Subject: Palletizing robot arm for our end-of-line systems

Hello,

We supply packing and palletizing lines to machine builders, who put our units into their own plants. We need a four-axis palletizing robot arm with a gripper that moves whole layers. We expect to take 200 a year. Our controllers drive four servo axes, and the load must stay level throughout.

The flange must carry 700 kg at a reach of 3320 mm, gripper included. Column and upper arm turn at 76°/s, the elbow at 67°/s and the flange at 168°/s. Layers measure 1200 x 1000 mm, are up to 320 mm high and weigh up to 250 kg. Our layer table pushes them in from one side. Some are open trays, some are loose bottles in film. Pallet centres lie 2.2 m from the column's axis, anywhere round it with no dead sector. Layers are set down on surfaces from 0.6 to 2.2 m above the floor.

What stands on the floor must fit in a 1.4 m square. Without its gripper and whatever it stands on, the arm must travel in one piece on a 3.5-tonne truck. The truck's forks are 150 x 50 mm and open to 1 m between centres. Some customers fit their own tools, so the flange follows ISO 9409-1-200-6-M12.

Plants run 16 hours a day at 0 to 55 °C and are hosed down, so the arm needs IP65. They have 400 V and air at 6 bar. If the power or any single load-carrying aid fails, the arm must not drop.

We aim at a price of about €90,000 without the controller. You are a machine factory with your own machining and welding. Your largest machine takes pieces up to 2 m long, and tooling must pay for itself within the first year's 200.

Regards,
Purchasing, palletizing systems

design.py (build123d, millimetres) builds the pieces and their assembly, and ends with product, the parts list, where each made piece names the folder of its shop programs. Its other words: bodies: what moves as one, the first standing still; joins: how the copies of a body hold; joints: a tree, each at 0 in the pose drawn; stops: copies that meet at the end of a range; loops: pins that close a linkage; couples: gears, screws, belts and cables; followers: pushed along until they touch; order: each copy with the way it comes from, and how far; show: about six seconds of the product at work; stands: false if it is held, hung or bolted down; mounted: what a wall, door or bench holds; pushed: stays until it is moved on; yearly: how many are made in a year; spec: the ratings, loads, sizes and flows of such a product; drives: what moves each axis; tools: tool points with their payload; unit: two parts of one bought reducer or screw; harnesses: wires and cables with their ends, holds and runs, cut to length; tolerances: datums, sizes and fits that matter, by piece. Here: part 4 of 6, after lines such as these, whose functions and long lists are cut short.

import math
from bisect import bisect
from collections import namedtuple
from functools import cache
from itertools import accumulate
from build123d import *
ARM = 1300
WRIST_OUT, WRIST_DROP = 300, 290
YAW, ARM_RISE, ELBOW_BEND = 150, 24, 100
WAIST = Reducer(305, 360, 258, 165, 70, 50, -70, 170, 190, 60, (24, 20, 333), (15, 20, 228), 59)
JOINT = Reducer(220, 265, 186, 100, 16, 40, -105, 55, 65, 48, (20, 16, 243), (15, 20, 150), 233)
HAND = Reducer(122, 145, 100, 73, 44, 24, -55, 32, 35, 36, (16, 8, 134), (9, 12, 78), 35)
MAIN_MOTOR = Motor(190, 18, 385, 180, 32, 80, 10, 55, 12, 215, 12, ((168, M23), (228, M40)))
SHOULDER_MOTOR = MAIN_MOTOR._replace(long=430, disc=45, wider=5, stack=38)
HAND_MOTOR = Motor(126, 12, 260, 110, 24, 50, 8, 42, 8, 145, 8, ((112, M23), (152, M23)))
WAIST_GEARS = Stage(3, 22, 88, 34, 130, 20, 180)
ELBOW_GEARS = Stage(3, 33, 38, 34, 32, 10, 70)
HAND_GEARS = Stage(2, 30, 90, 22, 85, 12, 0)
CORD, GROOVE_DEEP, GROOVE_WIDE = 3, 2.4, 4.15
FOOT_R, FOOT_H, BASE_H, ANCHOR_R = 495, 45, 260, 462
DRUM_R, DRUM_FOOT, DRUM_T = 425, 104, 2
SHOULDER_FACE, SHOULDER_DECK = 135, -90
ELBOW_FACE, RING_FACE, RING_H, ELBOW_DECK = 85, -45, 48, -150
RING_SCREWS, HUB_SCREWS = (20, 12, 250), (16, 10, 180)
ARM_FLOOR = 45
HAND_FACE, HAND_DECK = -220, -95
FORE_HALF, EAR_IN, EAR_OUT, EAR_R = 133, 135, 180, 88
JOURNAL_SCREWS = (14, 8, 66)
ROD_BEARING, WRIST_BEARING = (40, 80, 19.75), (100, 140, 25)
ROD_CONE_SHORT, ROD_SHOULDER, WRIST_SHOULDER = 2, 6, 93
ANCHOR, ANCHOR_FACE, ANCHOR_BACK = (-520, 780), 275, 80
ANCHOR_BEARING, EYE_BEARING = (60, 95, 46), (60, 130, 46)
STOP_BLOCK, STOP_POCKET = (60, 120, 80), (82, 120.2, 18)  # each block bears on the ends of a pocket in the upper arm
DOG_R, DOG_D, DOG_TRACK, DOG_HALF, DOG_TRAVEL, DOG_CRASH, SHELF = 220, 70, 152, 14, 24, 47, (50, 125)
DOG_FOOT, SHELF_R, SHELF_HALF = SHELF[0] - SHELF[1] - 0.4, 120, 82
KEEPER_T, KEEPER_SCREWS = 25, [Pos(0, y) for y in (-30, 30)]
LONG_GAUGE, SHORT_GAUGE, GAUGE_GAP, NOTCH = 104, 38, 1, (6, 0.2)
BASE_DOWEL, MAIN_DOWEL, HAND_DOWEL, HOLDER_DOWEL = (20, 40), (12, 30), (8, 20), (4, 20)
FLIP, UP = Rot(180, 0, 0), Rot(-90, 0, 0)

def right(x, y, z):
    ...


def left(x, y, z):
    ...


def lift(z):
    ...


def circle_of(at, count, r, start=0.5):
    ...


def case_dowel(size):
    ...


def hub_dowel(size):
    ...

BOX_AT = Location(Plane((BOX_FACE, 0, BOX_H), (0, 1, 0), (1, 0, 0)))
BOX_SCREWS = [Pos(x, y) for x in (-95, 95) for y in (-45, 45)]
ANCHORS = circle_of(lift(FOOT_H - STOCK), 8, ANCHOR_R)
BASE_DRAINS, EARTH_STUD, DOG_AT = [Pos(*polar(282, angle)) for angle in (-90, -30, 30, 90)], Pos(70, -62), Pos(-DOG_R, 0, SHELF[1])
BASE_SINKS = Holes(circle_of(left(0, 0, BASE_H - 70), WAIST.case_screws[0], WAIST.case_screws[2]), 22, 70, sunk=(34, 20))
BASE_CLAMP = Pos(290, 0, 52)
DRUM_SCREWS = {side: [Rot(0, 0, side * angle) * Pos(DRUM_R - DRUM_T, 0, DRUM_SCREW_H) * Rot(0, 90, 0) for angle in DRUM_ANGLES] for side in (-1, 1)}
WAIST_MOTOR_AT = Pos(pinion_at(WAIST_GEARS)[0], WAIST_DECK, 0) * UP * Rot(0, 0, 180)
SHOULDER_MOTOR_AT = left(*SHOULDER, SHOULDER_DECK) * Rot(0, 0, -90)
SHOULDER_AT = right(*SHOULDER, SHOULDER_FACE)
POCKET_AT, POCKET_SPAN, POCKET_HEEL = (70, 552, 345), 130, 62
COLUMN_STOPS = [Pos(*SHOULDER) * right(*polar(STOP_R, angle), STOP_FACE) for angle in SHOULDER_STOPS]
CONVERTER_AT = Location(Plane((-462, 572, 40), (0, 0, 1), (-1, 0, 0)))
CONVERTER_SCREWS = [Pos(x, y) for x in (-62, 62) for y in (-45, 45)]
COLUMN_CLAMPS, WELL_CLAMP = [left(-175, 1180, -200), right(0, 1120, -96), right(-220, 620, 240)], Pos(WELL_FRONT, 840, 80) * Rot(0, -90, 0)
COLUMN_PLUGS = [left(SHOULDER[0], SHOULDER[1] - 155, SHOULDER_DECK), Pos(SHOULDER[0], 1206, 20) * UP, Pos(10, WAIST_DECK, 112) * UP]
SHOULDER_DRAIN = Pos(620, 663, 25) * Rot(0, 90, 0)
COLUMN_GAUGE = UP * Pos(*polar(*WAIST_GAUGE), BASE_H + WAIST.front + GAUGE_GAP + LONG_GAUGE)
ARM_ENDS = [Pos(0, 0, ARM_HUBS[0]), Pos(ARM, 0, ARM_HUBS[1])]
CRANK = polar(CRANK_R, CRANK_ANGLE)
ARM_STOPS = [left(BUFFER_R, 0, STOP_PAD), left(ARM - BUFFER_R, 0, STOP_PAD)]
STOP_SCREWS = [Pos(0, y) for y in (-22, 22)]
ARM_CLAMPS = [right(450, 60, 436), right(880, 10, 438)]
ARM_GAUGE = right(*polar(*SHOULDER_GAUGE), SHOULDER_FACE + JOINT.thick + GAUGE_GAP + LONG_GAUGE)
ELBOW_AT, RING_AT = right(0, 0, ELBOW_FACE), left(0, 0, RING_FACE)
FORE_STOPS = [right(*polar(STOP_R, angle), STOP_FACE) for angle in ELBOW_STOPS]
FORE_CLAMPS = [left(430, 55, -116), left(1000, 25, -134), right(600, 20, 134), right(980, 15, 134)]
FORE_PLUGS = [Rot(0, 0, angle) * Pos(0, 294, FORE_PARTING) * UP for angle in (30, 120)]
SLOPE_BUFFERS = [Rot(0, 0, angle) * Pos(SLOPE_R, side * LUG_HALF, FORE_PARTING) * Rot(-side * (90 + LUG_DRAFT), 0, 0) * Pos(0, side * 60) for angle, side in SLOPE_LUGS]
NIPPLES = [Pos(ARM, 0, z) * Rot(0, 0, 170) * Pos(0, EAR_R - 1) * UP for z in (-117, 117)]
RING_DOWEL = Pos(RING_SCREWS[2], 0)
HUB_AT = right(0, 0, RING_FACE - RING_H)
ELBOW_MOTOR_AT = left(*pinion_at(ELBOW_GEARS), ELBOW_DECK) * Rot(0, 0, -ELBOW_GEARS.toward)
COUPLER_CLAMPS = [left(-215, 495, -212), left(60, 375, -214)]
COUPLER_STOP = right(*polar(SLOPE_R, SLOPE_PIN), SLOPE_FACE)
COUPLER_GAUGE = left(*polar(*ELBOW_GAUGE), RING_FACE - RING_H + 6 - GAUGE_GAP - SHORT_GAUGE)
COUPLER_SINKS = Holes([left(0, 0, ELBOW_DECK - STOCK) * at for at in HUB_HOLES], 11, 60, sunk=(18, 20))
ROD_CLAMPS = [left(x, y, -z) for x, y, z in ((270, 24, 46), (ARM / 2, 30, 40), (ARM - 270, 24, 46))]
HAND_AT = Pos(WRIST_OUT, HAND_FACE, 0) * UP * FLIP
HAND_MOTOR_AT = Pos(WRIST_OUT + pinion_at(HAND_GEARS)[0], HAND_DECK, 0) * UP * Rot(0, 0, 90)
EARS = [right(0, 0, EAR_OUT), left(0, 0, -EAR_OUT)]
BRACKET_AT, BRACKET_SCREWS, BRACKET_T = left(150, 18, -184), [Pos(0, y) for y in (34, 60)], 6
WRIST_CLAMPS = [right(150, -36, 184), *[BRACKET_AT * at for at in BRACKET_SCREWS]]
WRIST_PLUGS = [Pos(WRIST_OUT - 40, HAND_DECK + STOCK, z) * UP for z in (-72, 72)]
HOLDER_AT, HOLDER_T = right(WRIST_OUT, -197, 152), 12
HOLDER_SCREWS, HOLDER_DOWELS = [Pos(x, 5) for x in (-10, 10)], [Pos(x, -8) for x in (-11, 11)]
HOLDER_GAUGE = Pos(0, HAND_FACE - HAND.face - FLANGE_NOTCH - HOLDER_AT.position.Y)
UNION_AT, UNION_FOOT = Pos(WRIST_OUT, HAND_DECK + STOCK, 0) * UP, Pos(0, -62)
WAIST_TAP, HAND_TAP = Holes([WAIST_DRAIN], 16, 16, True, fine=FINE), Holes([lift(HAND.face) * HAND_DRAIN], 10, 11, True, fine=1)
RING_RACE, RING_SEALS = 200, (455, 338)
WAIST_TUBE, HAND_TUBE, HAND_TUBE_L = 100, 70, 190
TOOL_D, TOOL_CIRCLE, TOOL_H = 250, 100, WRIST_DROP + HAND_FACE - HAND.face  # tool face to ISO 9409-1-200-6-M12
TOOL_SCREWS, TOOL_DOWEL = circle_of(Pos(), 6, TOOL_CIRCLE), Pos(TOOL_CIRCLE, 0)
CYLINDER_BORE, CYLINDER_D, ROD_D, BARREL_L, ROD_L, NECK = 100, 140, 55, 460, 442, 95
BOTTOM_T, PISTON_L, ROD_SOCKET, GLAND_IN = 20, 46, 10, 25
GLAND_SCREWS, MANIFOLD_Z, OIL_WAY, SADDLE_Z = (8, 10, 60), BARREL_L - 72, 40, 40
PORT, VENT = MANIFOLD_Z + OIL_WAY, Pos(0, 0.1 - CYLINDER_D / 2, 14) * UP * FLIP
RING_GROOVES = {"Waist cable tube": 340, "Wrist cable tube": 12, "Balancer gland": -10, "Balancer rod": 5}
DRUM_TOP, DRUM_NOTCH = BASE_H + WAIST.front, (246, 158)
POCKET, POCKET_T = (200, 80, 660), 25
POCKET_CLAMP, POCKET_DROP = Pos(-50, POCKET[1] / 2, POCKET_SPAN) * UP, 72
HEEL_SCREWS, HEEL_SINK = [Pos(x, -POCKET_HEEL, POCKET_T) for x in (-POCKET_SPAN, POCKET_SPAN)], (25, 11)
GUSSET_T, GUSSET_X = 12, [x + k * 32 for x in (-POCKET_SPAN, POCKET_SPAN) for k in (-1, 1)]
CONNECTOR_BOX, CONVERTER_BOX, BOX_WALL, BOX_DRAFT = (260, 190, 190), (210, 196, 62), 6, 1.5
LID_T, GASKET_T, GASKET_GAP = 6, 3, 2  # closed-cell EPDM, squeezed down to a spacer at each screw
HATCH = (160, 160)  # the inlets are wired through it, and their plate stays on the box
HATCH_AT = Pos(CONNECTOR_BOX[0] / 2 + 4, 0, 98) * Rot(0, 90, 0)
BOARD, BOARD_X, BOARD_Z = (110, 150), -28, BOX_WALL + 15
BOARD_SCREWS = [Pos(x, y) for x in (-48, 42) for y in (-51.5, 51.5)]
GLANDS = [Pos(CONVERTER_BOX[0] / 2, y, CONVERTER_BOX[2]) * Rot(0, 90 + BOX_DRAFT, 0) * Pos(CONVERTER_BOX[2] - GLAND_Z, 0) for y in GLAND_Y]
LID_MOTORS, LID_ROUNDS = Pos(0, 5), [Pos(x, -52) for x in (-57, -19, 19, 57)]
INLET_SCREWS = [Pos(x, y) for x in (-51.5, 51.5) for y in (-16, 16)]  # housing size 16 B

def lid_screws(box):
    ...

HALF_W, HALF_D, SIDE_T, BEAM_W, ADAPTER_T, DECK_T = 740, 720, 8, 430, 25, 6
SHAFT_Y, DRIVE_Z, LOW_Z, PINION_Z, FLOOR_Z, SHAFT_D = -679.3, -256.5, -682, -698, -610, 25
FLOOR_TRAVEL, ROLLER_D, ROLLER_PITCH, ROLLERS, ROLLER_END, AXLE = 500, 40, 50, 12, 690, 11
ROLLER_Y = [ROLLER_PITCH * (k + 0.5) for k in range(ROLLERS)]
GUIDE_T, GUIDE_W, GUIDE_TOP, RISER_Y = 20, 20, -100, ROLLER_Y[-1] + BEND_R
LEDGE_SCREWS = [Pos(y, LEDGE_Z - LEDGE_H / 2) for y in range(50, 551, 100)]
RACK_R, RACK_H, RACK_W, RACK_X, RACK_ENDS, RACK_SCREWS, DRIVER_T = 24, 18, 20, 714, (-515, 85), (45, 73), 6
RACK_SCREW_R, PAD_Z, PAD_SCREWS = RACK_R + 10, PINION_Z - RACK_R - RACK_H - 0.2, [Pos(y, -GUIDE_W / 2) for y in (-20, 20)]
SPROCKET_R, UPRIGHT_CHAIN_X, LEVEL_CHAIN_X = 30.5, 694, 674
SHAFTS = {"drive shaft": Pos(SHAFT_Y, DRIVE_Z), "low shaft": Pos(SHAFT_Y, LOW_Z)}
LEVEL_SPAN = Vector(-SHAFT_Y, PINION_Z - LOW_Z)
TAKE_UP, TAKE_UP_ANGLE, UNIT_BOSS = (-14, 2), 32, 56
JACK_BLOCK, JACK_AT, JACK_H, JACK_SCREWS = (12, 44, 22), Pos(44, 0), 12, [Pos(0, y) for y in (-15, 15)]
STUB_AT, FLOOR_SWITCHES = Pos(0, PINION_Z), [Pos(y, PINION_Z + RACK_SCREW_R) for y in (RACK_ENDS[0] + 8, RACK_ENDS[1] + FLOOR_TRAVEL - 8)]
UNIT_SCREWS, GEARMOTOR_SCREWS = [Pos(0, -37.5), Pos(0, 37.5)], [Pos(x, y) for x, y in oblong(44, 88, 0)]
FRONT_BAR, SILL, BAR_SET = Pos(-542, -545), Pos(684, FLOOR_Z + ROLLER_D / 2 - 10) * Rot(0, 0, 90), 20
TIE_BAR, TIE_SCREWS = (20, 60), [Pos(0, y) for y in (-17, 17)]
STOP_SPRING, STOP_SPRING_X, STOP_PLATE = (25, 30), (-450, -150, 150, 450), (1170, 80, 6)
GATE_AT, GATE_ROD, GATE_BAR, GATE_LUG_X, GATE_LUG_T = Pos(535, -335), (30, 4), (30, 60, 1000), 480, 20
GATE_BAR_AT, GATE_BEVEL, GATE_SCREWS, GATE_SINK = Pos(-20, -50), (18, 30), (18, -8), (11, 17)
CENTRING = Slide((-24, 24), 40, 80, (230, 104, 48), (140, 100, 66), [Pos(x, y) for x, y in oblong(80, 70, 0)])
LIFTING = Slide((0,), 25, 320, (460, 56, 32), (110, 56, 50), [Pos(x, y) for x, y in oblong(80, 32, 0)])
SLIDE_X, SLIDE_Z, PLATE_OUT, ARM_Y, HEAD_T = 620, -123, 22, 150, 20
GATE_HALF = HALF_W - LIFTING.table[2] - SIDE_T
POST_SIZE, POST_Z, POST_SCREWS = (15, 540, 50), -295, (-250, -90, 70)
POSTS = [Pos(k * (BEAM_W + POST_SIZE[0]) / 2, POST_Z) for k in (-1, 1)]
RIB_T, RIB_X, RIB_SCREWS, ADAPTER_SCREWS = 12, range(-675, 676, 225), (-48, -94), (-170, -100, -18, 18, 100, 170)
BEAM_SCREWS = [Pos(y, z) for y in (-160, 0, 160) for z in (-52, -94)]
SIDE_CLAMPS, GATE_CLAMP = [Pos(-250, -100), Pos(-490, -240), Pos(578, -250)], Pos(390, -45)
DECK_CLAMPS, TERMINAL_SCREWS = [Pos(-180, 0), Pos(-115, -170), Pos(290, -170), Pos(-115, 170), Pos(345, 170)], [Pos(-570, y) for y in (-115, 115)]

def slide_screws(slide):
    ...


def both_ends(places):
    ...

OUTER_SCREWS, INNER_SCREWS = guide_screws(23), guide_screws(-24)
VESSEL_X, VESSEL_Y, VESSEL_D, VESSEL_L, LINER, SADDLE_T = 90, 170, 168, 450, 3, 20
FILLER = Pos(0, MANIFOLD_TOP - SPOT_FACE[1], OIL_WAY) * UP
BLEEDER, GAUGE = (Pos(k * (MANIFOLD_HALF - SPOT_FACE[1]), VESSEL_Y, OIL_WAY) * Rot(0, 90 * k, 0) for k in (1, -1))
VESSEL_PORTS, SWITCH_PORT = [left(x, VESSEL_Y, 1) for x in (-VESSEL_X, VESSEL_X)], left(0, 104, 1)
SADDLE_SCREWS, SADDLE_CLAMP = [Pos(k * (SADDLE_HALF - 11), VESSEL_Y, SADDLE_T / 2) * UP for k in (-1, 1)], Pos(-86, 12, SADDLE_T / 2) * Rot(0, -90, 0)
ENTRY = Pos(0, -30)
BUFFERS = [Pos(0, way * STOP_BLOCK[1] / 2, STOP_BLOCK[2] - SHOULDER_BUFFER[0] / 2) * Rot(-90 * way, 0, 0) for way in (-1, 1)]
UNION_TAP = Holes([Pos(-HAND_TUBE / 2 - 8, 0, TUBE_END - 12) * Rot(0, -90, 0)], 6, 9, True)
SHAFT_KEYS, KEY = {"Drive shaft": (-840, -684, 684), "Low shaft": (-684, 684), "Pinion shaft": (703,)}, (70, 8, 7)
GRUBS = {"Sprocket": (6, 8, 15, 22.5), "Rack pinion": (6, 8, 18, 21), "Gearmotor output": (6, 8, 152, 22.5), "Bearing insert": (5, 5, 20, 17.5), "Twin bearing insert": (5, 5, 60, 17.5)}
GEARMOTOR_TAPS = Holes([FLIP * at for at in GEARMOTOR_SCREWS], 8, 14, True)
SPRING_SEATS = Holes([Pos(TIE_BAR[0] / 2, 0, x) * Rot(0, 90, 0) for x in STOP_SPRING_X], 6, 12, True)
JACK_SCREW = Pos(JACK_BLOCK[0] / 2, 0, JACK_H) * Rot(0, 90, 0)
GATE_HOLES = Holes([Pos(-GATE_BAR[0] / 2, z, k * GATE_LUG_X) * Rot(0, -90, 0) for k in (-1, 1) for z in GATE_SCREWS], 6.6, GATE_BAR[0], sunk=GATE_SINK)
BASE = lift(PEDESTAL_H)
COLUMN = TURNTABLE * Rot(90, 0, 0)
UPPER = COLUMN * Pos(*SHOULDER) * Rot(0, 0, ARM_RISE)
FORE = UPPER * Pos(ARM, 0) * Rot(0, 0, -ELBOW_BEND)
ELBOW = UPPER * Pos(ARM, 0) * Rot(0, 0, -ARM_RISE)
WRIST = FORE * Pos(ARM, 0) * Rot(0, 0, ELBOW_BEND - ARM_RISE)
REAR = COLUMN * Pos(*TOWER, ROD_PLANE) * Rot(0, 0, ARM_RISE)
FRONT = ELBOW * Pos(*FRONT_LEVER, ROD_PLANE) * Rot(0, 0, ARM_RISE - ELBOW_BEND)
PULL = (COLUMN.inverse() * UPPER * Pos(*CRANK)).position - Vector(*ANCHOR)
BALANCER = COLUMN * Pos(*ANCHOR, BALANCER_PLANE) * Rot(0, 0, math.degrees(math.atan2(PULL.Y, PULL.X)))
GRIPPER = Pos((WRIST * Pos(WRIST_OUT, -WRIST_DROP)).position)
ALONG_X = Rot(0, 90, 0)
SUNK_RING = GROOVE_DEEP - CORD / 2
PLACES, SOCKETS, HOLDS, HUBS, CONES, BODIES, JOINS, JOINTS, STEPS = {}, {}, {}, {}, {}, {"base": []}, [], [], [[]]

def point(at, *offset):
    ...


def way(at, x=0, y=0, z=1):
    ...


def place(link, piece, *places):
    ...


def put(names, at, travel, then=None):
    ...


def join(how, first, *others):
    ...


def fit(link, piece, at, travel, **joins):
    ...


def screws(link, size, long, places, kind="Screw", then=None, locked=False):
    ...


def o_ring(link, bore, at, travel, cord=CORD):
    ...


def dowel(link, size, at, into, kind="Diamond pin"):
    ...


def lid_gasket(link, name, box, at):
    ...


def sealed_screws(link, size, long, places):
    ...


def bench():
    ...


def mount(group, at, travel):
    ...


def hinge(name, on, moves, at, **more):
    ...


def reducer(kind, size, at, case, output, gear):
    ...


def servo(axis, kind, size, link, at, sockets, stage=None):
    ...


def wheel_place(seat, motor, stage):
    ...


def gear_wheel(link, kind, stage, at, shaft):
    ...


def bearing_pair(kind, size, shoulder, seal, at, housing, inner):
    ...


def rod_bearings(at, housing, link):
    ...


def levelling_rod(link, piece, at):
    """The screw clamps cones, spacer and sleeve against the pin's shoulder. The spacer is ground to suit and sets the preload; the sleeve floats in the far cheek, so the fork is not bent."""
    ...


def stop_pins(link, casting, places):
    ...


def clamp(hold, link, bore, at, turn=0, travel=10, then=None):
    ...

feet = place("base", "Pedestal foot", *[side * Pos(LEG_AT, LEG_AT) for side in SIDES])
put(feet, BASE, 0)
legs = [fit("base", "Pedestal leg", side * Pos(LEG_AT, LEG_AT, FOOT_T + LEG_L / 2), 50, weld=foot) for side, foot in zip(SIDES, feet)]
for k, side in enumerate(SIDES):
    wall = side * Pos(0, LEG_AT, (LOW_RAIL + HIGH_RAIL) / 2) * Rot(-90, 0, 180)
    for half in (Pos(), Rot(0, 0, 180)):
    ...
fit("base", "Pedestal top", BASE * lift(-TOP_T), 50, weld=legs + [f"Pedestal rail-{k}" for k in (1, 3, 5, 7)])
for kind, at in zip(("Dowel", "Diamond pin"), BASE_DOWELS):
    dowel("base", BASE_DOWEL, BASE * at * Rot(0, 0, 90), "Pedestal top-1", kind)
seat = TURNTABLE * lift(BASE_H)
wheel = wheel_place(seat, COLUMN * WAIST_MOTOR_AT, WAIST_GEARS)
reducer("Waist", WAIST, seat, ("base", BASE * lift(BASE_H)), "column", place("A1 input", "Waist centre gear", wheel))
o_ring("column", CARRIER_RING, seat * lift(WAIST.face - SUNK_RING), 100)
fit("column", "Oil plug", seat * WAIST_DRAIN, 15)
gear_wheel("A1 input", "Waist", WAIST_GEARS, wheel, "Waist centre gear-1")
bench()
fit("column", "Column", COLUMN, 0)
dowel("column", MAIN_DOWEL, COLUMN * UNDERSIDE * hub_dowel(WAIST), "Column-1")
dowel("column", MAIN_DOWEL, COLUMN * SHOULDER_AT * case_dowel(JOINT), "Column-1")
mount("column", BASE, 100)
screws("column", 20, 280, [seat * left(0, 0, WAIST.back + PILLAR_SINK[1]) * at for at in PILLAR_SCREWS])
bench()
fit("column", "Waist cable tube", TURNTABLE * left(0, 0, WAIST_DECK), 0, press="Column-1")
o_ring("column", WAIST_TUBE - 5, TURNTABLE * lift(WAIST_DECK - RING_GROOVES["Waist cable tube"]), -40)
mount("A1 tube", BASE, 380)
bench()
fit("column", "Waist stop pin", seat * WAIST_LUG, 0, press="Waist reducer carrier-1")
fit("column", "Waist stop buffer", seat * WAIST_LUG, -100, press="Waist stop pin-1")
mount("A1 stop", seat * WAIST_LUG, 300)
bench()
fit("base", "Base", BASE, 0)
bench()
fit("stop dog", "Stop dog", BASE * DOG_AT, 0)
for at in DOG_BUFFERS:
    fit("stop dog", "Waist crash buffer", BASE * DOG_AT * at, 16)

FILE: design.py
mount("stop dog", BASE, 200)
fit("stop dog", "Dog keeper", BASE * DOG_AT * left(0, 0, DOG_FOOT), 60)
screws("stop dog", 20, 50, [BASE * DOG_AT * left(0, 0, DOG_FOOT - KEEPER_T) * at for at in KEEPER_SCREWS], locked=True)
clamp("base", "base", 29, BASE * BASE_CLAMP)
dowel("base", MAIN_DOWEL, BASE * lift(BASE_H) * case_dowel(WAIST), "Base-1")
mount("base", BASE, -200)
screws("base", 20, 90, [BASE * at * lift(-BASE_SINKS.sunk[1]) for at in BASE_SINKS.at])
mount("base and column", BASE, 100)
for at in ANCHORS:
    outward = [round(at.position.X), round(at.position.Y), 0]
    put(place("base", "Washer M24", BASE * at), BASE, 10, outward)
    screws("base", 24, 70, [BASE * at * lift(4)], "Bolt", outward)
fit("column", "Long gauge cartridge", COLUMN * COLUMN_GAUGE, LONG_GAUGE + 5)
for name, side in (("Near drum", -1), ("Far drum", 1)):
    bench()
    half = fit("base", name, BASE * lift(DRUM_FOOT), 0)
    fit("base", "Drum top", BASE * lift(DRUM_TOP) * Rot(0, 0, 90 - 90 * side), 20, weld=half)
    mount(name.lower(), UP, 520 * side)
    for at in DRUM_SCREWS[side]:
        screws("base", 6, 12, [BASE * at * lift(DRUM_T)], locked=True)
hinge("A1 dog", "base", "stop dog", BASE * lift(sum(SHELF) / 2), range=[-DOG_TRAVEL, DOG_TRAVEL])
hinge("A1", "base", "column", seat, range=[180 - YAW - 185, 180 - YAW + 185])
hinge("A1 gear", "column", "A1 input", seat * lift(WAIST.front))
servo("A1", "Main", MAIN_MOTOR, "column", COLUMN * WAIST_MOTOR_AT, 135, ("Waist pinion", WAIST_GEARS, seat))

# A2
seat, output = COLUMN * SHOULDER_AT, UPPER * lift(SHOULDER_FACE)
reducer("Arm", JOINT, output, ("column", seat), "upper arm", [])
mount("A2 reducer", seat, 240)
screws("column", 16, 70, circle_of(seat * lift(JOINT.thick), JOINT.case_screws[0], JOINT.case_screws[2]))
fit("column", "Input seal", COLUMN * SHOULDER_MOTOR_AT * lift(-30), 40, press="Column-1")

servo("A2", "Shoulder", SHOULDER_MOTOR, "column", COLUMN * SHOULDER_MOTOR_AT, -90)
stop_pins("column", "Column-1", [COLUMN * at for at in COLUMN_STOPS])
for at in [*COLUMN_PLUGS, SHOULDER_DRAIN]:
    fit("column", "Oil plug", COLUMN * at, 15)
bench()
fit("upper arm", "Upper arm", UPPER, 0)
for at in ARM_ENDS:
    dowel("upper arm", MAIN_DOWEL, UPPER * at * FLIP * hub_dowel(JOINT), "Upper arm-1")
for pad, joint in zip(ARM_STOPS, ("Shoulder", "Elbow")):
    at = UPPER * pad * lift(-STOP_POCKET[2])
    fit("upper arm", "Stop block", at, 30)
    screws("upper arm", 16, 70, [at * lift(STOP_BLOCK[2] / 2) * screw for screw in STOP_SCREWS])  # class 10.9
    for buffer in BUFFERS:
        fit("upper arm", f"{joint} crash buffer", at * buffer, 16)
fit("upper arm", "Balancer pin", UPPER * Pos(*CRANK, ANCHOR_FACE), 80, press="Upper arm-1")
fit("upper arm", "Crank pin cap", UPPER * left(*CRANK, 203), 20)
fit("upper arm", "Countersunk screw M16x35, thread lock", UPPER * left(*CRANK, 194), 40)
mount("upper arm", UPPER, 100)
screws("upper arm", 20, 80, circle_of(UPPER * ARM_ENDS[0] * lift(ARM_FLOOR), JOINT.hub_screws[0], JOINT.hub_screws[2]))
fit("upper arm", "Long gauge cartridge", UPPER * ARM_GAUGE, LONG_GAUGE + 5)
hinge("A2", "column", "upper arm", seat, range=[-10 - ARM_RISE, 120 - ARM_RISE])
rod_bearings(REAR, ("column", "Column-1"), "rear rod")

# A3
seat, output, ring = FORE * ELBOW_AT, UPPER * Pos(ARM, 0, ELBOW_FACE), FORE * RING_AT
wheel = wheel_place(seat, ELBOW * ELBOW_MOTOR_AT, ELBOW_GEARS)
bench()
fit("forearm", "Forearm", FORE, 0)
for at in (seat * case_dowel(JOINT), ring * RING_DOWEL):
    dowel("forearm", MAIN_DOWEL, at, "Forearm-1")
reducer("Arm", JOINT, output, ("forearm", seat), "upper arm", place("A3 input", "Elbow input gear", wheel))
mount("A3 reducer", seat, 240)
screws("forearm", 16, 70, circle_of(seat * lift(JOINT.thick), JOINT.case_screws[0], JOINT.case_screws[2]))
gear_wheel("A3 input", "Elbow", ELBOW_GEARS, wheel, "Elbow input gear-1")
pilot = ELBOW * HUB_AT * lift(-35)
put(place("coupler", "Pilot bearing outer ring", pilot) + place("A3 input", "Pilot bearing inner ring", pilot), pilot, -50)
join("press", "Pilot bearing inner ring-1", "Elbow input gear-1")
bench()
put(place("forearm", "Coupler bearing outer ring", ring) + place("coupler", "Coupler bearing inner ring", ELBOW * RING_AT) + place("forearm", "Coupler bearing seal", ring * lift(RING_H - 14)), ring, 0)
o_ring("forearm", RING_SEALS[0], ring * lift(SUNK_RING), -10)
o_ring("coupler", RING_SEALS[1], ring * lift(RING_H - SUNK_RING), 10)
mount("coupler bearing", ring, 100)
screws("forearm", 12, 60, circle_of(ring * lift(RING_H - 13), RING_SCREWS[0], RING_SCREWS[2]))
stop_pins("forearm", "Forearm-1", [FORE * at for at in FORE_STOPS])
for at in FORE_PLUGS:
    fit("forearm", "Oil plug", FORE * at, 15)
for at in SLOPE_BUFFERS:
    fit("forearm", "Elbow crash buffer", FORE * at, 16)
for at in NIPPLES:
    fit("forearm", "Grease nipple", FORE * at, 10)
bearing_pair("Wrist", WRIST_BEARING, WRIST_SHOULDER, FORE_HALF - 12, WRIST, ("forearm", "Forearm-1"), "wrist")
mount("forearm", FORE, -100)
screws("upper arm", 20, 80, circle_of(UPPER * ARM_ENDS[1] * lift(ARM_FLOOR), JOINT.hub_screws[0], JOINT.hub_screws[2]))
bench()
fit("coupler", "Coupler", ELBOW, 0)
stop_pins("coupler", "Coupler-1", [ELBOW * COUPLER_STOP])
fit("coupler", "Short gauge cartridge", ELBOW * COUPLER_GAUGE, SHORT_GAUGE + 5)
rod_bearings(REAR * Pos(ARM, 0), ("coupler", "Coupler-1"), "rear rod")
rod_bearings(FRONT, ("coupler", "Coupler-1"), "front rod")
mount("coupler", ELBOW, -100)
screws("coupler", 10, 60, [ELBOW * at * lift(-20) for at in COUPLER_SINKS.at])
# The controller also keeps the forearm between 10 degrees above the level and 120 below it; half a degree beyond, the slope buffers begin to bear
hinge("A3", "upper arm", "forearm", seat * FLIP, range=[-10 - ELBOW_BEND, 150 - ELBOW_BEND])
hinge("coupler pivot", "forearm", "coupler", ring * lift(18))
hinge("A3 gear", "coupler", "A3 input", pilot * lift(7.5))
servo("A3", "Main", MAIN_MOTOR, "coupler", ELBOW * ELBOW_MOTOR_AT, -90, ("Elbow pinion", ELBOW_GEARS, seat))

# Wrist and A4
seat, output = WRIST * HAND_AT, GRIPPER * left(0, 0, WRIST_DROP + HAND_FACE)
wheel = wheel_place(seat, WRIST * HAND_MOTOR_AT, HAND_GEARS)
hinge("wrist pivot", "forearm", "wrist", WRIST)
hinge("A4", "wrist", "flange", seat, range=[180 - YAW - 350, 180 - YAW + 350])
hinge("A4 gear", "wrist", "A4 input", seat * lift(HAND.back + 10))
bench()
fit("wrist", "Wrist housing", WRIST, 0)
dowel("wrist", HAND_DOWEL, seat * case_dowel(HAND), "Wrist housing-1")
reducer("Wrist", HAND, output, ("wrist", seat), "flange", [])
bench()
gear_wheel("A4 input", "Wrist", HAND_GEARS, wheel, fit("A4 input", "Wrist centre gear", wheel, 0))
mount("A4 centre gear", wheel, -70)
mount("A4 reducer", seat, 120)
screws("wrist", 8, 40, circle_of(seat * lift(HAND.thick), HAND.case_screws[0], HAND.case_screws[2]))
fit("flange", "Drain plug", output * HAND_TAP.at[0], 12)
bench()
fit("flange", "Tool flange", output * lift(HAND.face), 0)
dowel("flange", HAND_DOWEL, output * left(0, 0, HAND.face) * hub_dowel(HAND), "Tool flange-1")
fit("flange", "Wrist cable tube", output * left(0, 0, HAND.face), 20, press="Tool flange-1")
o_ring("flange", HAND_TUBE - 5, output * lift(HAND.face - RING_GROOVES["Wrist cable tube"]), -HAND_TUBE_L)
mount("tool flange", output, HAND_TUBE_L + 20)
screws("flange", 12, 35, circle_of(output * lift(HAND.face + TOOL_H - 14), HAND.hub_screws[0], HAND.hub_screws[2]))
fit("wrist", "Tube seal", WRIST * Pos(WRIST_OUT, HAND_DECK - 12) * UP, 30, press="Wrist housing-1")
UNION = WRIST * UNION_AT
put(place("wrist", "Slip ring stator", UNION) + place("flange", "Slip ring rotor", UNION), UNION, 40)
screws("flange", 6, 8, [UNION * at for at in UNION_TAP.at], "Set screw", locked=True)
screws("wrist", 6, 16, [UNION * UNION_FOOT * lift(3)])
for kind, at in zip(("Dowel", "Diamond pin"), HOLDER_DOWELS):
    dowel("wrist", HOLDER_DOWEL, WRIST * HOLDER_AT * at, "Wrist housing-1", kind)
fit("wrist", "Gauge holder", WRIST * HOLDER_AT, 20)
screws("wrist", 6, 25, [WRIST * HOLDER_AT * lift(HOLDER_T) * at for at in HOLDER_SCREWS], locked=True)
fit("wrist", "Short gauge cartridge", WRIST * HOLDER_AT * lift(HOLDER_T) * HOLDER_GAUGE, SHORT_GAUGE + 5)
servo("A4", "Wrist", HAND_MOTOR, "wrist", WRIST * HAND_MOTOR_AT, 90, ("Wrist pinion", HAND_GEARS, seat))
for at in WRIST_PLUGS:
    fit("wrist", "Oil plug", WRIST * at, 15)
rod_bearings(FRONT * Pos(ARM, 0), ("wrist", "Wrist housing-1"), "front rod")
mount("wrist", FORE * ALONG_X, 300)
for k, ear in enumerate(EARS, 1):
    fit("wrist", "Wrist journal", WRIST * ear * FLIP, -100, glue=f"Wrist bearing cone-{k}")
    screws("wrist", 8, 30, circle_of(WRIST * ear * lift(12), JOURNAL_SCREWS[0], JOURNAL_SCREWS[2]))

# Levelling rods
levelling_rod("rear rod", "Rear rod", REAR)
levelling_rod("front rod", "Front rod", FRONT)
hinge("rear rod pivot", "column", "rear rod", REAR)
hinge("front rod pivot", "coupler", "front rod", FRONT)

# Counterbalance: the rod's side of the piston is open to both accumulators, which are charged to 126 bar and hold 11.2 litres of nitrogen with the arm upright.
# At rest and 20 C they give 136 bar upright and 163 level, where 89 kN take 21000 N m off A2. A fast stroke over the whole range gives 107 bar at least (0 C) and 221 at most (55 C).
# Under 90 bar the pressure switch stops the robot.
barrel_at, rod_eye = BALANCER * Pos(NECK + BOTTOM_T, 0) * ALONG_X, BALANCER * Pos(PULL.length, 0)
rod_at, manifold, gland = rod_eye * ALONG_X * lift(-NECK - ROD_L), barrel_at * lift(MANIFOLD_Z), barrel_at * lift(BARREL_L)
piston, saddle = rod_at * lift(ROD_SOCKET - PISTON_L), barrel_at * lift(SADDLE_Z)
fit("column", "Balancer pin", COLUMN * Pos(*ANCHOR, ANCHOR_FACE), 80, press="Column-1")
fit("column", "Balancer cap", COLUMN * left(*ANCHOR, ANCHOR_BACK), 80)
screws("column", 16, 160, [COLUMN * left(*ANCHOR, ANCHOR_BACK - 8)])
bench()
fit("balancer", "Balancer barrel", barrel_at, 0)
fit("balancer", "Balancer manifold", manifold, 80, weld="Balancer barrel-1")
fit("balancer", "Balancer saddle", saddle, -80, weld="Balancer barrel-1")
fit("balancer", "Balancer bottom", barrel_at, -30, weld="Balancer barrel-1")
put(place("balancer", "Anchor eye", BALANCER * lift(-30)), barrel_at, -30)
join("weld", "Anchor eye-1", "Balancer bottom-1")
bench()
fit("balancer rod", "Balancer eye", rod_eye * lift(-30) * Rot(0, 0, 180), 0)
fit("balancer rod", "Balancer rod", rod_at, -30, weld="Balancer eye-1")
bench()
fit("balancer", "Balancer gland", gland, 0)
fit("balancer", "Piston rod seal", gland * lift(-20), -30)
fit("balancer", "Piston rod wiper", gland * lift(13), 10, press="Balancer gland-1")
fit("balancer", "Back-up ring", gland * lift(RING_GROOVES["Balancer gland"] + GROOVE_WIDE / 2), -30)
o_ring("balancer", CYLINDER_BORE - 5, gland * lift(RING_GROOVES["Balancer gland"]), -30)
mount("gland", gland, -320)
o_ring("balancer rod", ROD_D - 5, rod_at * lift(RING_GROOVES["Balancer rod"]), -20)
fit("balancer rod", "Balancer piston", piston, -30)
fit("balancer rod", "Piston seal", piston * lift(17), -40)
screws("balancer rod", 20, 50, [piston * left(0, 0, 20)], locked=True)  # class 12.9, tightened to 190 kN
mount("piston rod", barrel_at, 280)
for at in circle_of(lift(BARREL_L + 18), GLAND_SCREWS[0], GLAND_SCREWS[2]):
    screws("balancer", 10, 35, [barrel_at * at], then=[200 * v for v in way(barrel_at, at.position.X, 0, 0)])
fit("balancer", "Pressure switch", manifold * SWITCH_PORT, 15)
for at in VESSEL_PORTS:
    vessel = manifold * at * lift(2)
    fit("balancer", "Bonded seal M27", manifold * at, 10)
    put(place("balancer", "Accumulator", vessel) + place("balancer", "Gas valve cap", vessel * lift(VESSEL_L)), vessel, 25)
    STEPS[-1].append({"put": place("balancer", "Saddle liner", saddle * Pos(at.position.X, VESSEL_Y)), "in_place": "wound"})
put(place("balancer", "Saddle cap", saddle), saddle * UP, 100)
join("clamp", "Saddle cap-1", "Saddle liner-1", "Saddle liner-2")
screws("balancer", 8, 55, [saddle * at * lift(40) for at in SADDLE_SCREWS], locked=True)
clamp("saddle", "balancer", 6, saddle * SADDLE_CLAMP)
for at, fitting in ((FILLER, "Fill coupling"), (BLEEDER, "Fill coupling"), (GAUGE, "Pressure gauge")):
    fit("balancer", "Bonded seal M16", manifold * at, 10)
    fit("balancer", fitting, manifold * at * lift(1.5), 15)
fit("balancer", "Breather", barrel_at * VENT, 12)
for kind, size, housing, link, pin, at in (("Anchor", ANCHOR_BEARING, "Anchor eye-1", "balancer", "column", BALANCER), ("Eye", EYE_BEARING, "Balancer eye-1", "balancer rod", "upper arm", rod_eye)):
    put(place(link, f"{kind} bearing outer ring", at * lift(-23)) + place(pin, f"{kind} bearing inner ring", at * lift(-23)), at, 60)
    join("press", f"{kind} bearing outer ring-1", housing)
    fit(link, f"Bore circlip {size[1]}", at * lift(23), 20, snap=housing)
mount("counterbalance", BALANCER, 300)
for link, at in (("column", BALANCER), ("upper arm", rod_eye)):
    fit(link, "Balancer cap", at * lift(23), 20)
    screws(link, 16, 35, [at * lift(31)], locked=True)
hinge("balancer pivot", "column", "balancer", BALANCER)
drawn = (barrel_at.inverse() * piston).position.Z
hinge("balancer stroke", "balancer", "balancer rod", barrel_at * lift(BARREL_L), type="slide", range=[3 - drawn, BARREL_L - GLAND_IN - PISTON_L - drawn])

# Fork pockets, boxes and cable clamps
for side in (left(*POCKET_AT[:2], -POCKET_AT[2]) * Rot(0, 0, 180), right(*POCKET_AT)):
    bench()
    plate = fit("column", "Pocket plate", COLUMN * side, 0)
    pocket = COLUMN * side * Pos(0, -POCKET_DROP, POCKET_T + POCKET[0] / 2) * ALONG_X
    (tube,) = place("column", "Fork pocket", pocket)
    put([tube], COLUMN * side, 20)
    gussets = place("column", "Pocket gusset", *[COLUMN * side * Pos(x + GUSSET_T / 2, POCKET[1] / 2 - POCKET_DROP, POCKET_T) * Rot(0, -90, 0) for x in GUSSET_X])
    put(gussets, BASE, 70)
    join("weld", plate, tube, *gussets)
    join("weld", tube, *gussets)
    mount(plate.lower(), COLUMN * side, 100)
    screws("column", 20, 55, [COLUMN * side * Pos(x, 0, POCKET_T) for x in (-POCKET_SPAN, POCKET_SPAN)], "Bolt", locked=True)
    screws("column", 16, 45, [COLUMN * side * at * lift(-HEEL_SINK[1]) for at in HEEL_SCREWS], locked=True)
INLET, CONVERTER = BASE * BOX_AT * lift(CONNECTOR_BOX[2] + GASKET_GAP + LID_T), COLUMN * CONVERTER_AT
fit("base", "Connector box", BASE * BOX_AT, 100)
sealed_screws("base", 8, 20, [BASE * BOX_AT * lift(BOX_WALL) * at for at in BOX_SCREWS])
EARTH = BASE * BOX_AT * EARTH_STUD * lift(BOX_WALL)
fit("base", "Earth stud", EARTH, 20)
fit("base", "Lock nut M8", EARTH * lift(9.5), 20)
HOLDS["entry"] = {"by": fit("base", "Box grommet", BASE * BOX_AT, 20, press="Connector box-1"), "at": point(BASE * BOX_AT * ENTRY, 0, 0, 7), "along": [-1, 0, 0]}
lid_gasket("base", "Connector", CONNECTOR_BOX, BASE * BOX_AT * lift(CONNECTOR_BOX[2]))
bench()
fit("base", "Connector lid", INLET * lift(-LID_T), 0)
fit("base", "Motor inlet", INLET * LID_MOTORS, 20)
screws("base", 4, 20, [INLET * LID_MOTORS * lift(5) * at for at in INLET_SCREWS])
put(place("base", "Lock nut M4", *[INLET * LID_MOTORS * at * left(0, 0, -LID_T) for at in INLET_SCREWS]), INLET, -20)
for piece, at in zip(("Round inlet", "Round inlet", "Round inlet", "Air inlet"), LID_ROUNDS):
    fit("base", piece, INLET * at, 20)
    fit("base", "Inlet nut", INLET * at * left(0, 0, -LID_T), 20)
mount("connector lid", INLET, 50)
screws("base", 5, 20, [INLET * at for at in lid_screws(CONNECTOR_BOX)])
fit("column", "Converter box", CONVERTER, 100)
sealed_screws("column", 6, 16, [CONVERTER * lift(BOX_WALL) * at for at in CONVERTER_SCREWS])
put(place("column", "Board standoff", *[CONVERTER * Pos(BOARD_X, 0, BOX_WALL) * at for at in BOARD_SCREWS]), CONVERTER, 70)
fit("column", "Converter board", CONVERTER * Pos(BOARD_X, 0, BOARD_Z), 70)
screws("column", 3, 6, [CONVERTER * Pos(BOARD_X, 0, BOARD_Z + 1.6) * at for at in BOARD_SCREWS])
for k, at in enumerate(GLANDS, 1):
    HOLDS[f"gland{k}"] = {"by": fit("column", "Cable gland", CONVERTER * at, 12), "at": point(CONVERTER * at, 0, 0, 8), "along": way(CONVERTER * at)}
clamp("mast", "column", 30, COLUMN * COLUMN_CLAMPS[1], 90)
clamp("well", "column", 23, COLUMN * WELL_CLAMP, 90, 40, [0, 0, 1300])
clamp("foot", "column", 19, COLUMN * COLUMN_CLAMPS[2])
clamp("tower", "column", 40, COLUMN * COLUMN_CLAMPS[0], 90)
clamp("pocket", "column", 40, pocket * POCKET_CLAMP, 90)
for k, at in enumerate(ROD_CLAMPS, 1):
    clamp(f"rod{k}", "rear rod", 40, REAR * at)
clamp("crest", "coupler", 40, ELBOW * COUPLER_CLAMPS[0], 8)
clamp("cheek", "coupler", 29, ELBOW * COUPLER_CLAMPS[1], 40)
for k, at in enumerate(ARM_CLAMPS, 1):
    clamp(f"arm{k}", "upper arm", 40, UPPER * at)
for k, at in enumerate(FORE_CLAMPS, 1):
    clamp(f"fore{k}", "forearm", 29 if k < 3 else 40, FORE * at)
fit("wrist", "Conduit bracket", WRIST * BRACKET_AT, 20)
screws("wrist", 8, 20, [WRIST * BRACKET_AT * lift(BRACKET_T) * at for at in BRACKET_SCREWS], locked=True)
clamp("wrist1", "wrist", 29, WRIST * BRACKET_AT * lift(BRACKET_T))
clamp("wrist2", "wrist", 40, WRIST * WRIST_CLAMPS[0])


def flank(hand, x, y=0, z=0):
    """A place on the gripper's left (-1) or right (1) side that looks outward, with its Y up."""
    return GRIPPER * Location(Plane((hand * x, y, z), (0, hand, 0), (hand, 0, 0)))


def outside(hand, at):
    return flank(hand, HALF_W + SIDE_T, at.position.X, at.position.Y)


def layer(hand, x, thick):
    """The place of a flat piece that lies from x outward on that side, drawn as seen from the right."""
    return flank(1, hand * (x + thick / 2) - thick / 2)


def toward(y):
    """Turns a piece of the rear curtain (1) to the front (-1)."""
    return GRIPPER * Rot(0, 0, 90 - 90 * y) * GRIPPER.inverse()


def set_screw(link, hub, at):
    size, long, z, _ = GRUBS[hub]
    screws(link, size, long, [at * Pos(0, SHAFT_D / 2 + long, z) * UP], "Set screw", locked=True)


def keyed_shaft(link, shaft, axle):
    bench()
    fit(link, shaft, axle, 0)
    put(place(link, "Shaft key", *[axle * lift(z) for z in SHAFT_KEYS[shaft]]), axle * ALONG_X, 10)


def keyed_hub(link, hub, axle, x, way):
    """The hub points along the axle's Z (1) or against it (-1)."""
    at = axle * (right if way > 0 else left)(0, 0, x)
    HUBS[link, x] = fit(link, hub, at, math.copysign(240, x) * way)
    set_screw(link, hub, at)


def bearing_unit(link, kind, at, slotted=False):
    put(place("flange", f"{kind} unit", at) + place(link, f"{kind} insert", at), at, 160)
    screws("flange", 8, 30 if slotted else 16, [at * lift(8) * screw for screw in UNIT_SCREWS], locked=True)
    for piece, z in (("Washer M8", 0), ("Lock nut M8", 2)) * slotted:
        put(place("flange", piece, *[at * screw * left(0, 0, -SIDE_T - z) for screw in UNIT_SCREWS]), at, -16)
    set_screw(link, f"{kind} insert", at)


def chain_jack(at):
    fit("flange", "Jack block", at * JACK_AT, 20)
    screws("flange", 6, 30, [at * JACK_AT * lift(JACK_BLOCK[2]) * screw for screw in JACK_SCREWS], locked=True)
    bench()
    fit("flange", "Jack screw M6x50", at * Pos(UNIT_BOSS / 2 + 50, 0, JACK_H) * ALONG_X, 0)
    fit("flange", "Nut M6", at * JACK_AT * JACK_SCREW, -30)
    mount(f"chain jack {len(PLACES['Jack block'])}", at * JACK_SCREW, 24)


def chain(name, at):
    STEPS[-1].append({"put": place("flange", name, at), "in_place": "opened"})


def gripper_side(name, hand):
    inward = lambda at, deep=0: flank(-hand, deep - HALF_W, at.position.X, at.position.Y)
    bench()
    fit("flange", "Gripper side", layer(hand, HALF_W, SIDE_T), 0)
    put(place("flange", "Guide ledge", *[toward(y) * layer(y * hand, HALF_W - GUIDE_T, GUIDE_T) for end, y in ENDS]), inward(Pos()), 30)
    screws("flange", 6, 25, [outside(hand, at) for at in both_ends(LEDGE_SCREWS)], locked=True)
    for piece, holes in (("Outer guide", OUTER_SCREWS), ("Inner guide", INNER_SCREWS)):
        put(place("flange", piece, *[toward(y) * layer(y * hand, HALF_W - GUIDE_T, GUIDE_T) for end, y in ENDS]), inward(Pos()), 30)
        screws("flange", 5, 30, [inward(at, GUIDE_T) for at in both_ends(holes)], "Button screw", locked=True)
    put(place("flange", "Rack pad", layer(hand, HALF_W - GUIDE_T, GUIDE_T) * Pos(0, PAD_Z)), inward(Pos()), 30)
    screws("flange", 5, 30, [inward(Pos(0, PAD_Z) * at, GUIDE_T) for at in PAD_SCREWS], "Button screw", locked=True)
    lifter = inward(GATE_AT) * Rot(0, 0, 90)
    put(place("flange", "Gate slide", lifter) + place("gate", "Gate slide table", lifter), lifter, 30)
    screws("flange", 8, 20, [lifter * lift(12) * at for at in slide_screws(LIFTING)], locked=True)
    for end, y in ENDS:
        put(place(f"{end} floor", "Floor rack", flank(1, hand * (RACK_X + RACK_W / 2)) * STUB_AT * Rot(0, 0, 90 - 90 * y)), inward(Pos()), 30)
    for end, y in ENDS:
        floor, pins = f"{end} floor", [GRIPPER * Location(Plane((0, y * along, FLOOR_Z), (0, y, 0), (hand, 0, 0))) for along in ROLLER_Y]
        bench()
        driver = fit(floor, f"{end.title()} driver", toward(y) * layer(y * hand, RACK_X - DRIVER_T, DRIVER_T) * Pos(0, FLOOR_Z), 0)
        for at in pins[:2]:
            fit(floor, "Hollow pin", at, 40, press=driver)
        mount(f"{name} {end} driver", inward(Pos()), 60)
        screws(floor, 6, 25, [inward(Pos(y * along, PINION_Z + y * RACK_SCREW_R), HALF_W - RACK_X + DRIVER_T) for along in RACK_SCREWS], locked=True)
        for k in LINKS:
            put(place(f"{end} link {k}", "Curtain link", pins[k]), inward(Pos()), 60)
    link, axle = f"{name} pinion", flank(hand, 0) * STUB_AT
    keyed_shaft(link, "Pinion shaft", axle)
    keyed_hub(link, "Sprocket", axle, LEVEL_CHAIN_X, 1)
    keyed_hub(link, "Rack pinion", axle, RACK_X + RACK_W / 2, -1)
    mount(link, axle, -160)
    bearing_unit(link, "Twin bearing", axle * lift(HALF_W + SIDE_T))
    hinge(link, "flange", link, flank(1, hand * (HALF_W + 36)) * STUB_AT)
    mount(f"{name} side", flank(hand, 0), 200)
    screws("flange", 12, 20, [flank(hand, HALF_W + SIDE_T) * at for at in BEAM_SCREWS], locked=True)
    screws("flange", 8, 25, [flank(hand, HALF_W + SIDE_T) * at * Pos(0, z) for at in POSTS for z in POST_SCREWS], locked=True)


# Layer gripper
ENDS, HANDS, LINKS = (("front", -1), ("rear", 1)), (("left", -1), ("right", 1)), range(1, ROLLERS - 1)
WEBS = [GRIPPER * Rot(0, 0, angle) * Rot(90, 0, 0) * lift(BEAM_W / 2) for angle in (0, 180)]


def beam_ribs(places, *way_in):
    put(place("flange", "Beam rib", *[flank(1, x - RIB_T / 2) for x in places]), *way_in)
    for way, web in zip((1, -1), WEBS):
        screws("flange", 6, 16, [web * Pos(way * x, z) for x in places for z in RIB_SCREWS], "Button screw", locked=True)


bench()
deck = fit("flange", "Beam deck", GRIPPER * lift(-ADAPTER_T - DECK_T), 0)
adapter = fit("flange", "Gripper adapter", GRIPPER * lift(-ADAPTER_T), 20, weld=deck)
webs = [fit("flange", "Beam web", web * lift(-SIDE_T), 20, weld=[deck, adapter]) for web in WEBS]
for web in WEBS:
    screws("flange", 6, 16, [web * Pos(x, -ADAPTER_T / 2) for x in ADAPTER_SCREWS], "Button screw", locked=True)
for name, hand in HANDS:
    fit("flange", "Beam end", flank(hand, HALF_W - 12), 20, weld=[deck, *webs])
    for at, web in zip(POSTS, webs):
        fit("flange", "Side post", outside(hand, at) * lift(-SIDE_T - POST_SIZE[2] / 2), 60, weld=web)
    fit("flange", "Slide bridge", GRIPPER * Pos(hand * SLIDE_X, 0, SLIDE_Z), -20, weld=webs)

for name, hand in HANDS:
    beam_ribs([hand * RIB_X[-1]], flank(hand, 0), -200, [0, 0, -130])
beam_ribs([x for x in RIB_X[1:-1] if x], GRIPPER, -130)
for name, hand in HANDS:
    slide, jaw = GRIPPER * Rot(0, 0, 90 - 90 * hand) * left(SLIDE_X, 0, SLIDE_Z), f"{name} plate"
    head = slide * lift(CENTRING.table[2])
    put(place("flange", "Air slide", slide) + place(jaw, "Air slide table", slide), slide, 30)
    screws("flange", 8, 20, [slide * lift(12) * at for at in slide_screws(CENTRING)], locked=True)
    bench()
    top = fit(jaw, "Centring head", head, 0)
    arms = [fit(jaw, "Centring arm", head * Pos(0, y - SIDE_T / 2, HEAD_T) * UP, y / 4, weld=top) for y in (-ARM_Y, ARM_Y)]
    fit(jaw, "Centring plate", flank(hand, SLIDE_X + PLATE_OUT - DECK_T, 0, -530), -20, weld=arms)
    mount(jaw, slide, 30)
    screws(jaw, 8, 30, [head * lift(HEAD_T) * at for at in CENTRING.screws], locked=True)
    hinge(jaw, "flange", jaw, head * Rot(0, -90, 0), type="slide", range=[-CENTRING.stroke / 2, CENTRING.stroke / 2])
fit("flange", "Valve terminal", GRIPPER * Pos(-570, 0, -ADAPTER_T), 30)
screws("flange", 6, 16, [GRIPPER * lift(10 - ADAPTER_T) * at for at in TERMINAL_SCREWS])
for hold, at in zip(("beam", "front1", "front2", "rear1", "rear2"), DECK_CLAMPS):
    clamp(f"gripper {hold}", "flange", 19 if hold == "beam" else 12, GRIPPER * at * left(0, 0, -ADAPTER_T - DECK_T))
gripper_side(*HANDS[0])
for link, at in SHAFTS.items():
    axle = flank(1, 0) * at
    keyed_shaft(link, link.capitalize(), axle)
    for name, hand in HANDS:
        if link == "low shaft":
            keyed_hub(link, "Sprocket", axle, hand * LEVEL_CHAIN_X, -hand)
        keyed_hub(link, "Sprocket", axle, hand * UPRIGHT_CHAIN_X, hand)
    mount(link, axle, 200)
    hinge(link, "flange", link, axle)
for end, y in ENDS:
    bodies = [f"{end} floor"] * 2 + [f"{end} link {k}" for k in LINKS]
    rollers = [flank(y, 0, y * along, FLOOR_Z) for along in ROLLER_Y]
    put([place(link, "Roller", at)[0] for link, at in zip(bodies, rollers)], flank(1, 0), 40)
    hinge(bodies[0], "flange", bodies[0], GRIPPER * Pos(0, y * ROLLER_PITCH, FLOOR_Z) * Rot(-90 * y, 0, 0), type="slide", range=[0, FLOOR_TRAVEL])
    for k in LINKS:
        hinge(bodies[k + 1], bodies[k], bodies[k + 1], rollers[k], range=[-3, 65])
fit("flange", "Tie bar", flank(1, 0) * SILL, 40)
front_bar = flank(1, 0) * FRONT_BAR
bench()
fit("flange", "Front bar", front_bar, 0)
for at in SPRING_SEATS.at:
    fit("flange", "Stop plate buffer", front_bar * at, 12)
fit("flange", "Stop plate", front_bar * ALONG_X * lift(TIE_BAR[0] / 2 + STOP_SPRING[1]), 20)
screws("flange", 6, 12, [front_bar * at * lift(STOP_SPRING[1] + STOP_PLATE[2]) for at in SPRING_SEATS.at], "Countersunk screw", locked=True)
mount("front bar", front_bar, 40)
gripper_side(*HANDS[1])
gate = flank(1, 0) * GATE_AT
bench()
gate_rod = fit("gate", "Gate rod", gate, 0)
lugs = [fit("gate", "Gate lug", gate * lift(hand * GATE_LUG_X - GATE_LUG_T / 2), hand * 230, weld=gate_rod) for name, hand in HANDS]
gate_ends = [outside(hand, GATE_AT) * lift(GATE_HALF - HALF_W - SIDE_T) * Rot(0, 0, 90) for name, hand in HANDS]
for at in gate_ends:
    fit("gate", "Gate end", at, 20, weld=gate_rod)
put(place("gate", "Gate bar", gate * GATE_BAR_AT), gate * ALONG_X, -40)
screws("gate", 6, 25, [gate * GATE_BAR_AT * at * lift(-GATE_SINK[1]) for at in GATE_HOLES.at], locked=True)
mount("gate", gate * ALONG_X, 260)
hinge("gate", "flange", "gate", Pos(gate.position), type="slide", range=[-LIFTING.stroke / 2, LIFTING.stroke / 2])
for (name, hand), end in zip(HANDS, gate_ends):
    screws("gate", 8, 20, [end * FLIP * at for at in LIFTING.screws], locked=True)
    screws("flange", 8, 25, [outside(hand, SILL * at) for at in TIE_SCREWS], locked=True)
    lower, upper = (outside(hand, FRONT_BAR * at) for at in TIE_SCREWS)
    put(place("flange", "Washer M8", lower, upper), lower, 10)
    fit("flange", "Clamp lever", lower * lift(2), 30)
    screws("flange", 8, 25, [upper * lift(2)])
    bearing_unit("low shaft", "Bearing", outside(hand, SHAFTS["low shaft"]), slotted=True)
    chain_jack(outside(hand, SHAFTS["low shaft"]) * Rot(0, 0, 90 - hand * (90 - TAKE_UP_ANGLE)))
bearing_unit("drive shaft", "Bearing", outside(1, SHAFTS["drive shaft"]))
fit("flange", "Bearing cover", outside(1, SHAFTS["drive shaft"]), 50, press="Bearing unit-3")
GEARMOTOR_AT = outside(-1, SHAFTS["drive shaft"])
put(place("flange", "Floor gearmotor", GEARMOTOR_AT) + place("drive shaft", "Gearmotor output", GEARMOTOR_AT * Rot(0, 0, 180)), GEARMOTOR_AT, 170)
set_screw("drive shaft", "Gearmotor output", GEARMOTOR_AT * Rot(0, 0, 180))
screws("flange", 8, 20, [GEARMOTOR_AT * tap * lift(SIDE_T) for tap in GEARMOTOR_TAPS.at], locked=True)
for name, hand in HANDS:
    chain("Upright chain", flank(hand, UPRIGHT_CHAIN_X, SHAFT_Y, (DRIVE_Z + LOW_Z) / 2) * Rot(0, 0, 90))
    chain("Level chain", flank(hand, LEVEL_CHAIN_X, SHAFT_Y / 2, (LOW_Z + PINION_Z) / 2) * Rot(0, 0, hand * math.degrees(math.atan2(LEVEL_SPAN.Y, LEVEL_SPAN.X))))
    clamp(f"gripper {name} gate", "flange", 12, outside(hand, GATE_CLAMP) * left(0, 0, -SIDE_T))
for at in FLOOR_SWITCHES:
    fit("flange", "Proximity switch", outside(-1, at), 12)
for hold, bore, at, turn in zip(("side", "motor", "switch"), (19, 19, 6), SIDE_CLAMPS, (0, 90, 90)):
    clamp(f"gripper {hold}", "flange", bore, outside(-1, at), turn)
fit("flange", "Centring ring", GRIPPER * lift(-8), 20)
fit("flange", "Diamond pin 12x30", GRIPPER * TOOL_DOWEL * lift(-18), 30, press="Gripper adapter-1")
mount("gripper", GRIPPER, -100)
put(place("flange", "Screw M12x45", *[GRIPPER * at * left(0, 0, -ADAPTER_T) for at in TOOL_SCREWS]), GRIPPER, -180, then=[0, -900, 0])
beam_ribs([0], GRIPPER, -130)

# The lids go on when the cables are laid
for link, name, box, at in (("base", "Hatch", HATCH, BASE * BOX_AT * HATCH_AT), ("column", "Converter", CONVERTER_BOX, CONVERTER * lift(CONVERTER_BOX[2]))):
    lid_gasket(link, name, box, at)
    fit(link, f"{name} lid", at * lift(GASKET_GAP), 30)
    screws(link, 5, 20, [at * lift(GASKET_GAP + LID_T) * screw for screw in lid_screws(box)])


# The controller's cabinet holds the main switch, a fuse for each rail, the inverters, the brake outputs and the stop circuit, which cuts the inverters and lets the spring brakes fall.
# Rails: an inverter output of 400 V for each motor (A1 and A3 18 A, and 52 A for a second; A2 22.5 and 79 A; A4 6 and 18 A); 24 V for each brake (1.5 A, A2 2.2 A); 24 V for the converter board (0.3 A), which makes 12 V and 3.3 V;
# for the gripper 400 V (3 A) in a cable of its own, 24 V (2 A) beside the screened pair of its fieldbus, and air at 6 bar.
# Each motor and its brake hang on one cable from the motor inlet. Each resolver and thermistor, and the counterbalance's pressure switch, hang on one cable to the converter board, whose RS-485 goes to the data inlet.
# Through A1 the motor cables go on without their jackets, as loose fine-stranded wires in a slack sleeve, and nothing there is thicker than 8 mm, which bears 225 degrees a metre each way.
# The bundle is laid untwisted with A1 in the middle; its 185 degrees on the 860 mm that hang along the axis under the mast's clamp ask 215. A4 twists none: it has a slip ring.
# The gripper's terminal feeds the floor motor and its brake and the four air slides, and reads the motor's encoder, the floor's two proximity switches and the slides' end switches.
DATA_PINS, SWITCH_PINS, RESOLVER_PINS = ("+24V", "GND", "A", "B"), ("PRESSURE", "GND"), ("EXC_P{}", "EXC_N{}", "SIN{}", "MID", "COS{}", "MID", "PTC{}", "GND")
AXES = (1, 2, 3, 4)
MOTOR_LEADS = {1: (6, 15, 18, 1.5), 2: (10, 17.5, 22.5, 2.2), 3: (6, 15, 18, 1.5), 4: (1.5, 9.5, 6, 1.5)}  # section, diameter, amps of the motor and of its brake
COLOURS = ("white", "brown", "green", "yellow", "grey", "pink", "blue", "red")


def plug(on, by, at, *mouth, out=(0, 0, 1), **more):
    return {"on": on, "by": by, "at": point(at, *mouth), "out": way(at, *out), **more}


def fork(at, spot, along):
    return {"at": point(at, *spot), "along": way(at, *along)}


def signal_cable(first, second, nets, amps, **more):
    return {**cable(f"{len(nets)}x0.25 screened torsion robot cable", first, second, *[(net, colour, amps) for net, colour in zip(nets, COLOURS)]), **more}


def motor_cores(motor, section, amps, brake):
    cores = [("U", section, "brown", amps), ("V", section, "black", amps), ("W", section, "grey", amps), ("PE", section, "green-yellow", 0), ("BRAKE+", 0.75, "white", brake), ("BRAKE-", 0.75, "blue", brake)]
    return [(k, net if net == "PE" else f"{motor} {net}", *rest) for k, (net, *rest) in enumerate(cores, 1)]


def motor_cable(first, second, section, d, amps, brake, skip=0):
    return {"kind": f"6x{section} screened torsion robot cable", "d": d, "from": first, "to": second,
            "cores": [[net, str(skip + k), str(k), colour + f" {size} mm2" * (size != section), load] for k, net, size, colour, load in motor_cores(second, section, amps, brake)]}


def motor_wires(first, second, motor, section, d, amps, brake, skip):
    return [[net, f"{first}.{skip + k}", f"{second}.{skip + k}", f"{size} mm2 flex 600 V {colour}", load] for k, net, size, colour, load in motor_cores(motor, section, amps, brake)]


def cable(kind, first, second, *cores):
    return {"kind": kind, "from": first, "to": second, "cores": [[net, str(k), str(k), *rest] for k, (net, *rest) in enumerate(cores, 1)]}


def sensor_cable(first, second, *signals):
    cores = zip(("24V", "0V", *signals), ("brown", "blue", "black", "white"))
    return cable(f"{2 + len(signals)}x0.25 screened robot cable", first, second, *[(f"{second} {net}", colour, 0.05) for net, colour in cores])


def tool_cables(first, second):
    """Power, fieldbus and air between the ends that begin with these words."""
    ends = lambda use: (f"{first} {use}", f"{second} {use}")
    return [cable("4x0.75 screened torsion robot cable", *ends("power"), ("L1", "brown", 3), ("L2", "black", 3), ("L3", "grey", 3), ("PE", "green-yellow", 0)),
            cable("4x0.5 torsion robot cable, two screened twisted pairs, 120 ohm", *ends("bus"), ("TOOL 24V", "red", 2), ("TOOL 0V", "black", 2), ("BUS H", "white", 0.1), ("BUS L", "blue", 0.1)),
            {"kind": "PU hose 8x6", "d": 8, **dict(zip(("from", "to"), ends("air")))}]


def braid(*via):
    return {"via": list(via), "cover": "braid"}


def conduit(bore, *via):
    return {"via": list(via), "cover": f"conduit {bore}"}


TERMINAL = GRIPPER * Pos(-570, 0, 35 - ADAPTER_T)
TOOL_USES = (("power", "M12 power 4", 0), ("bus", "M12 4", 1), ("air", "fitting", -1))
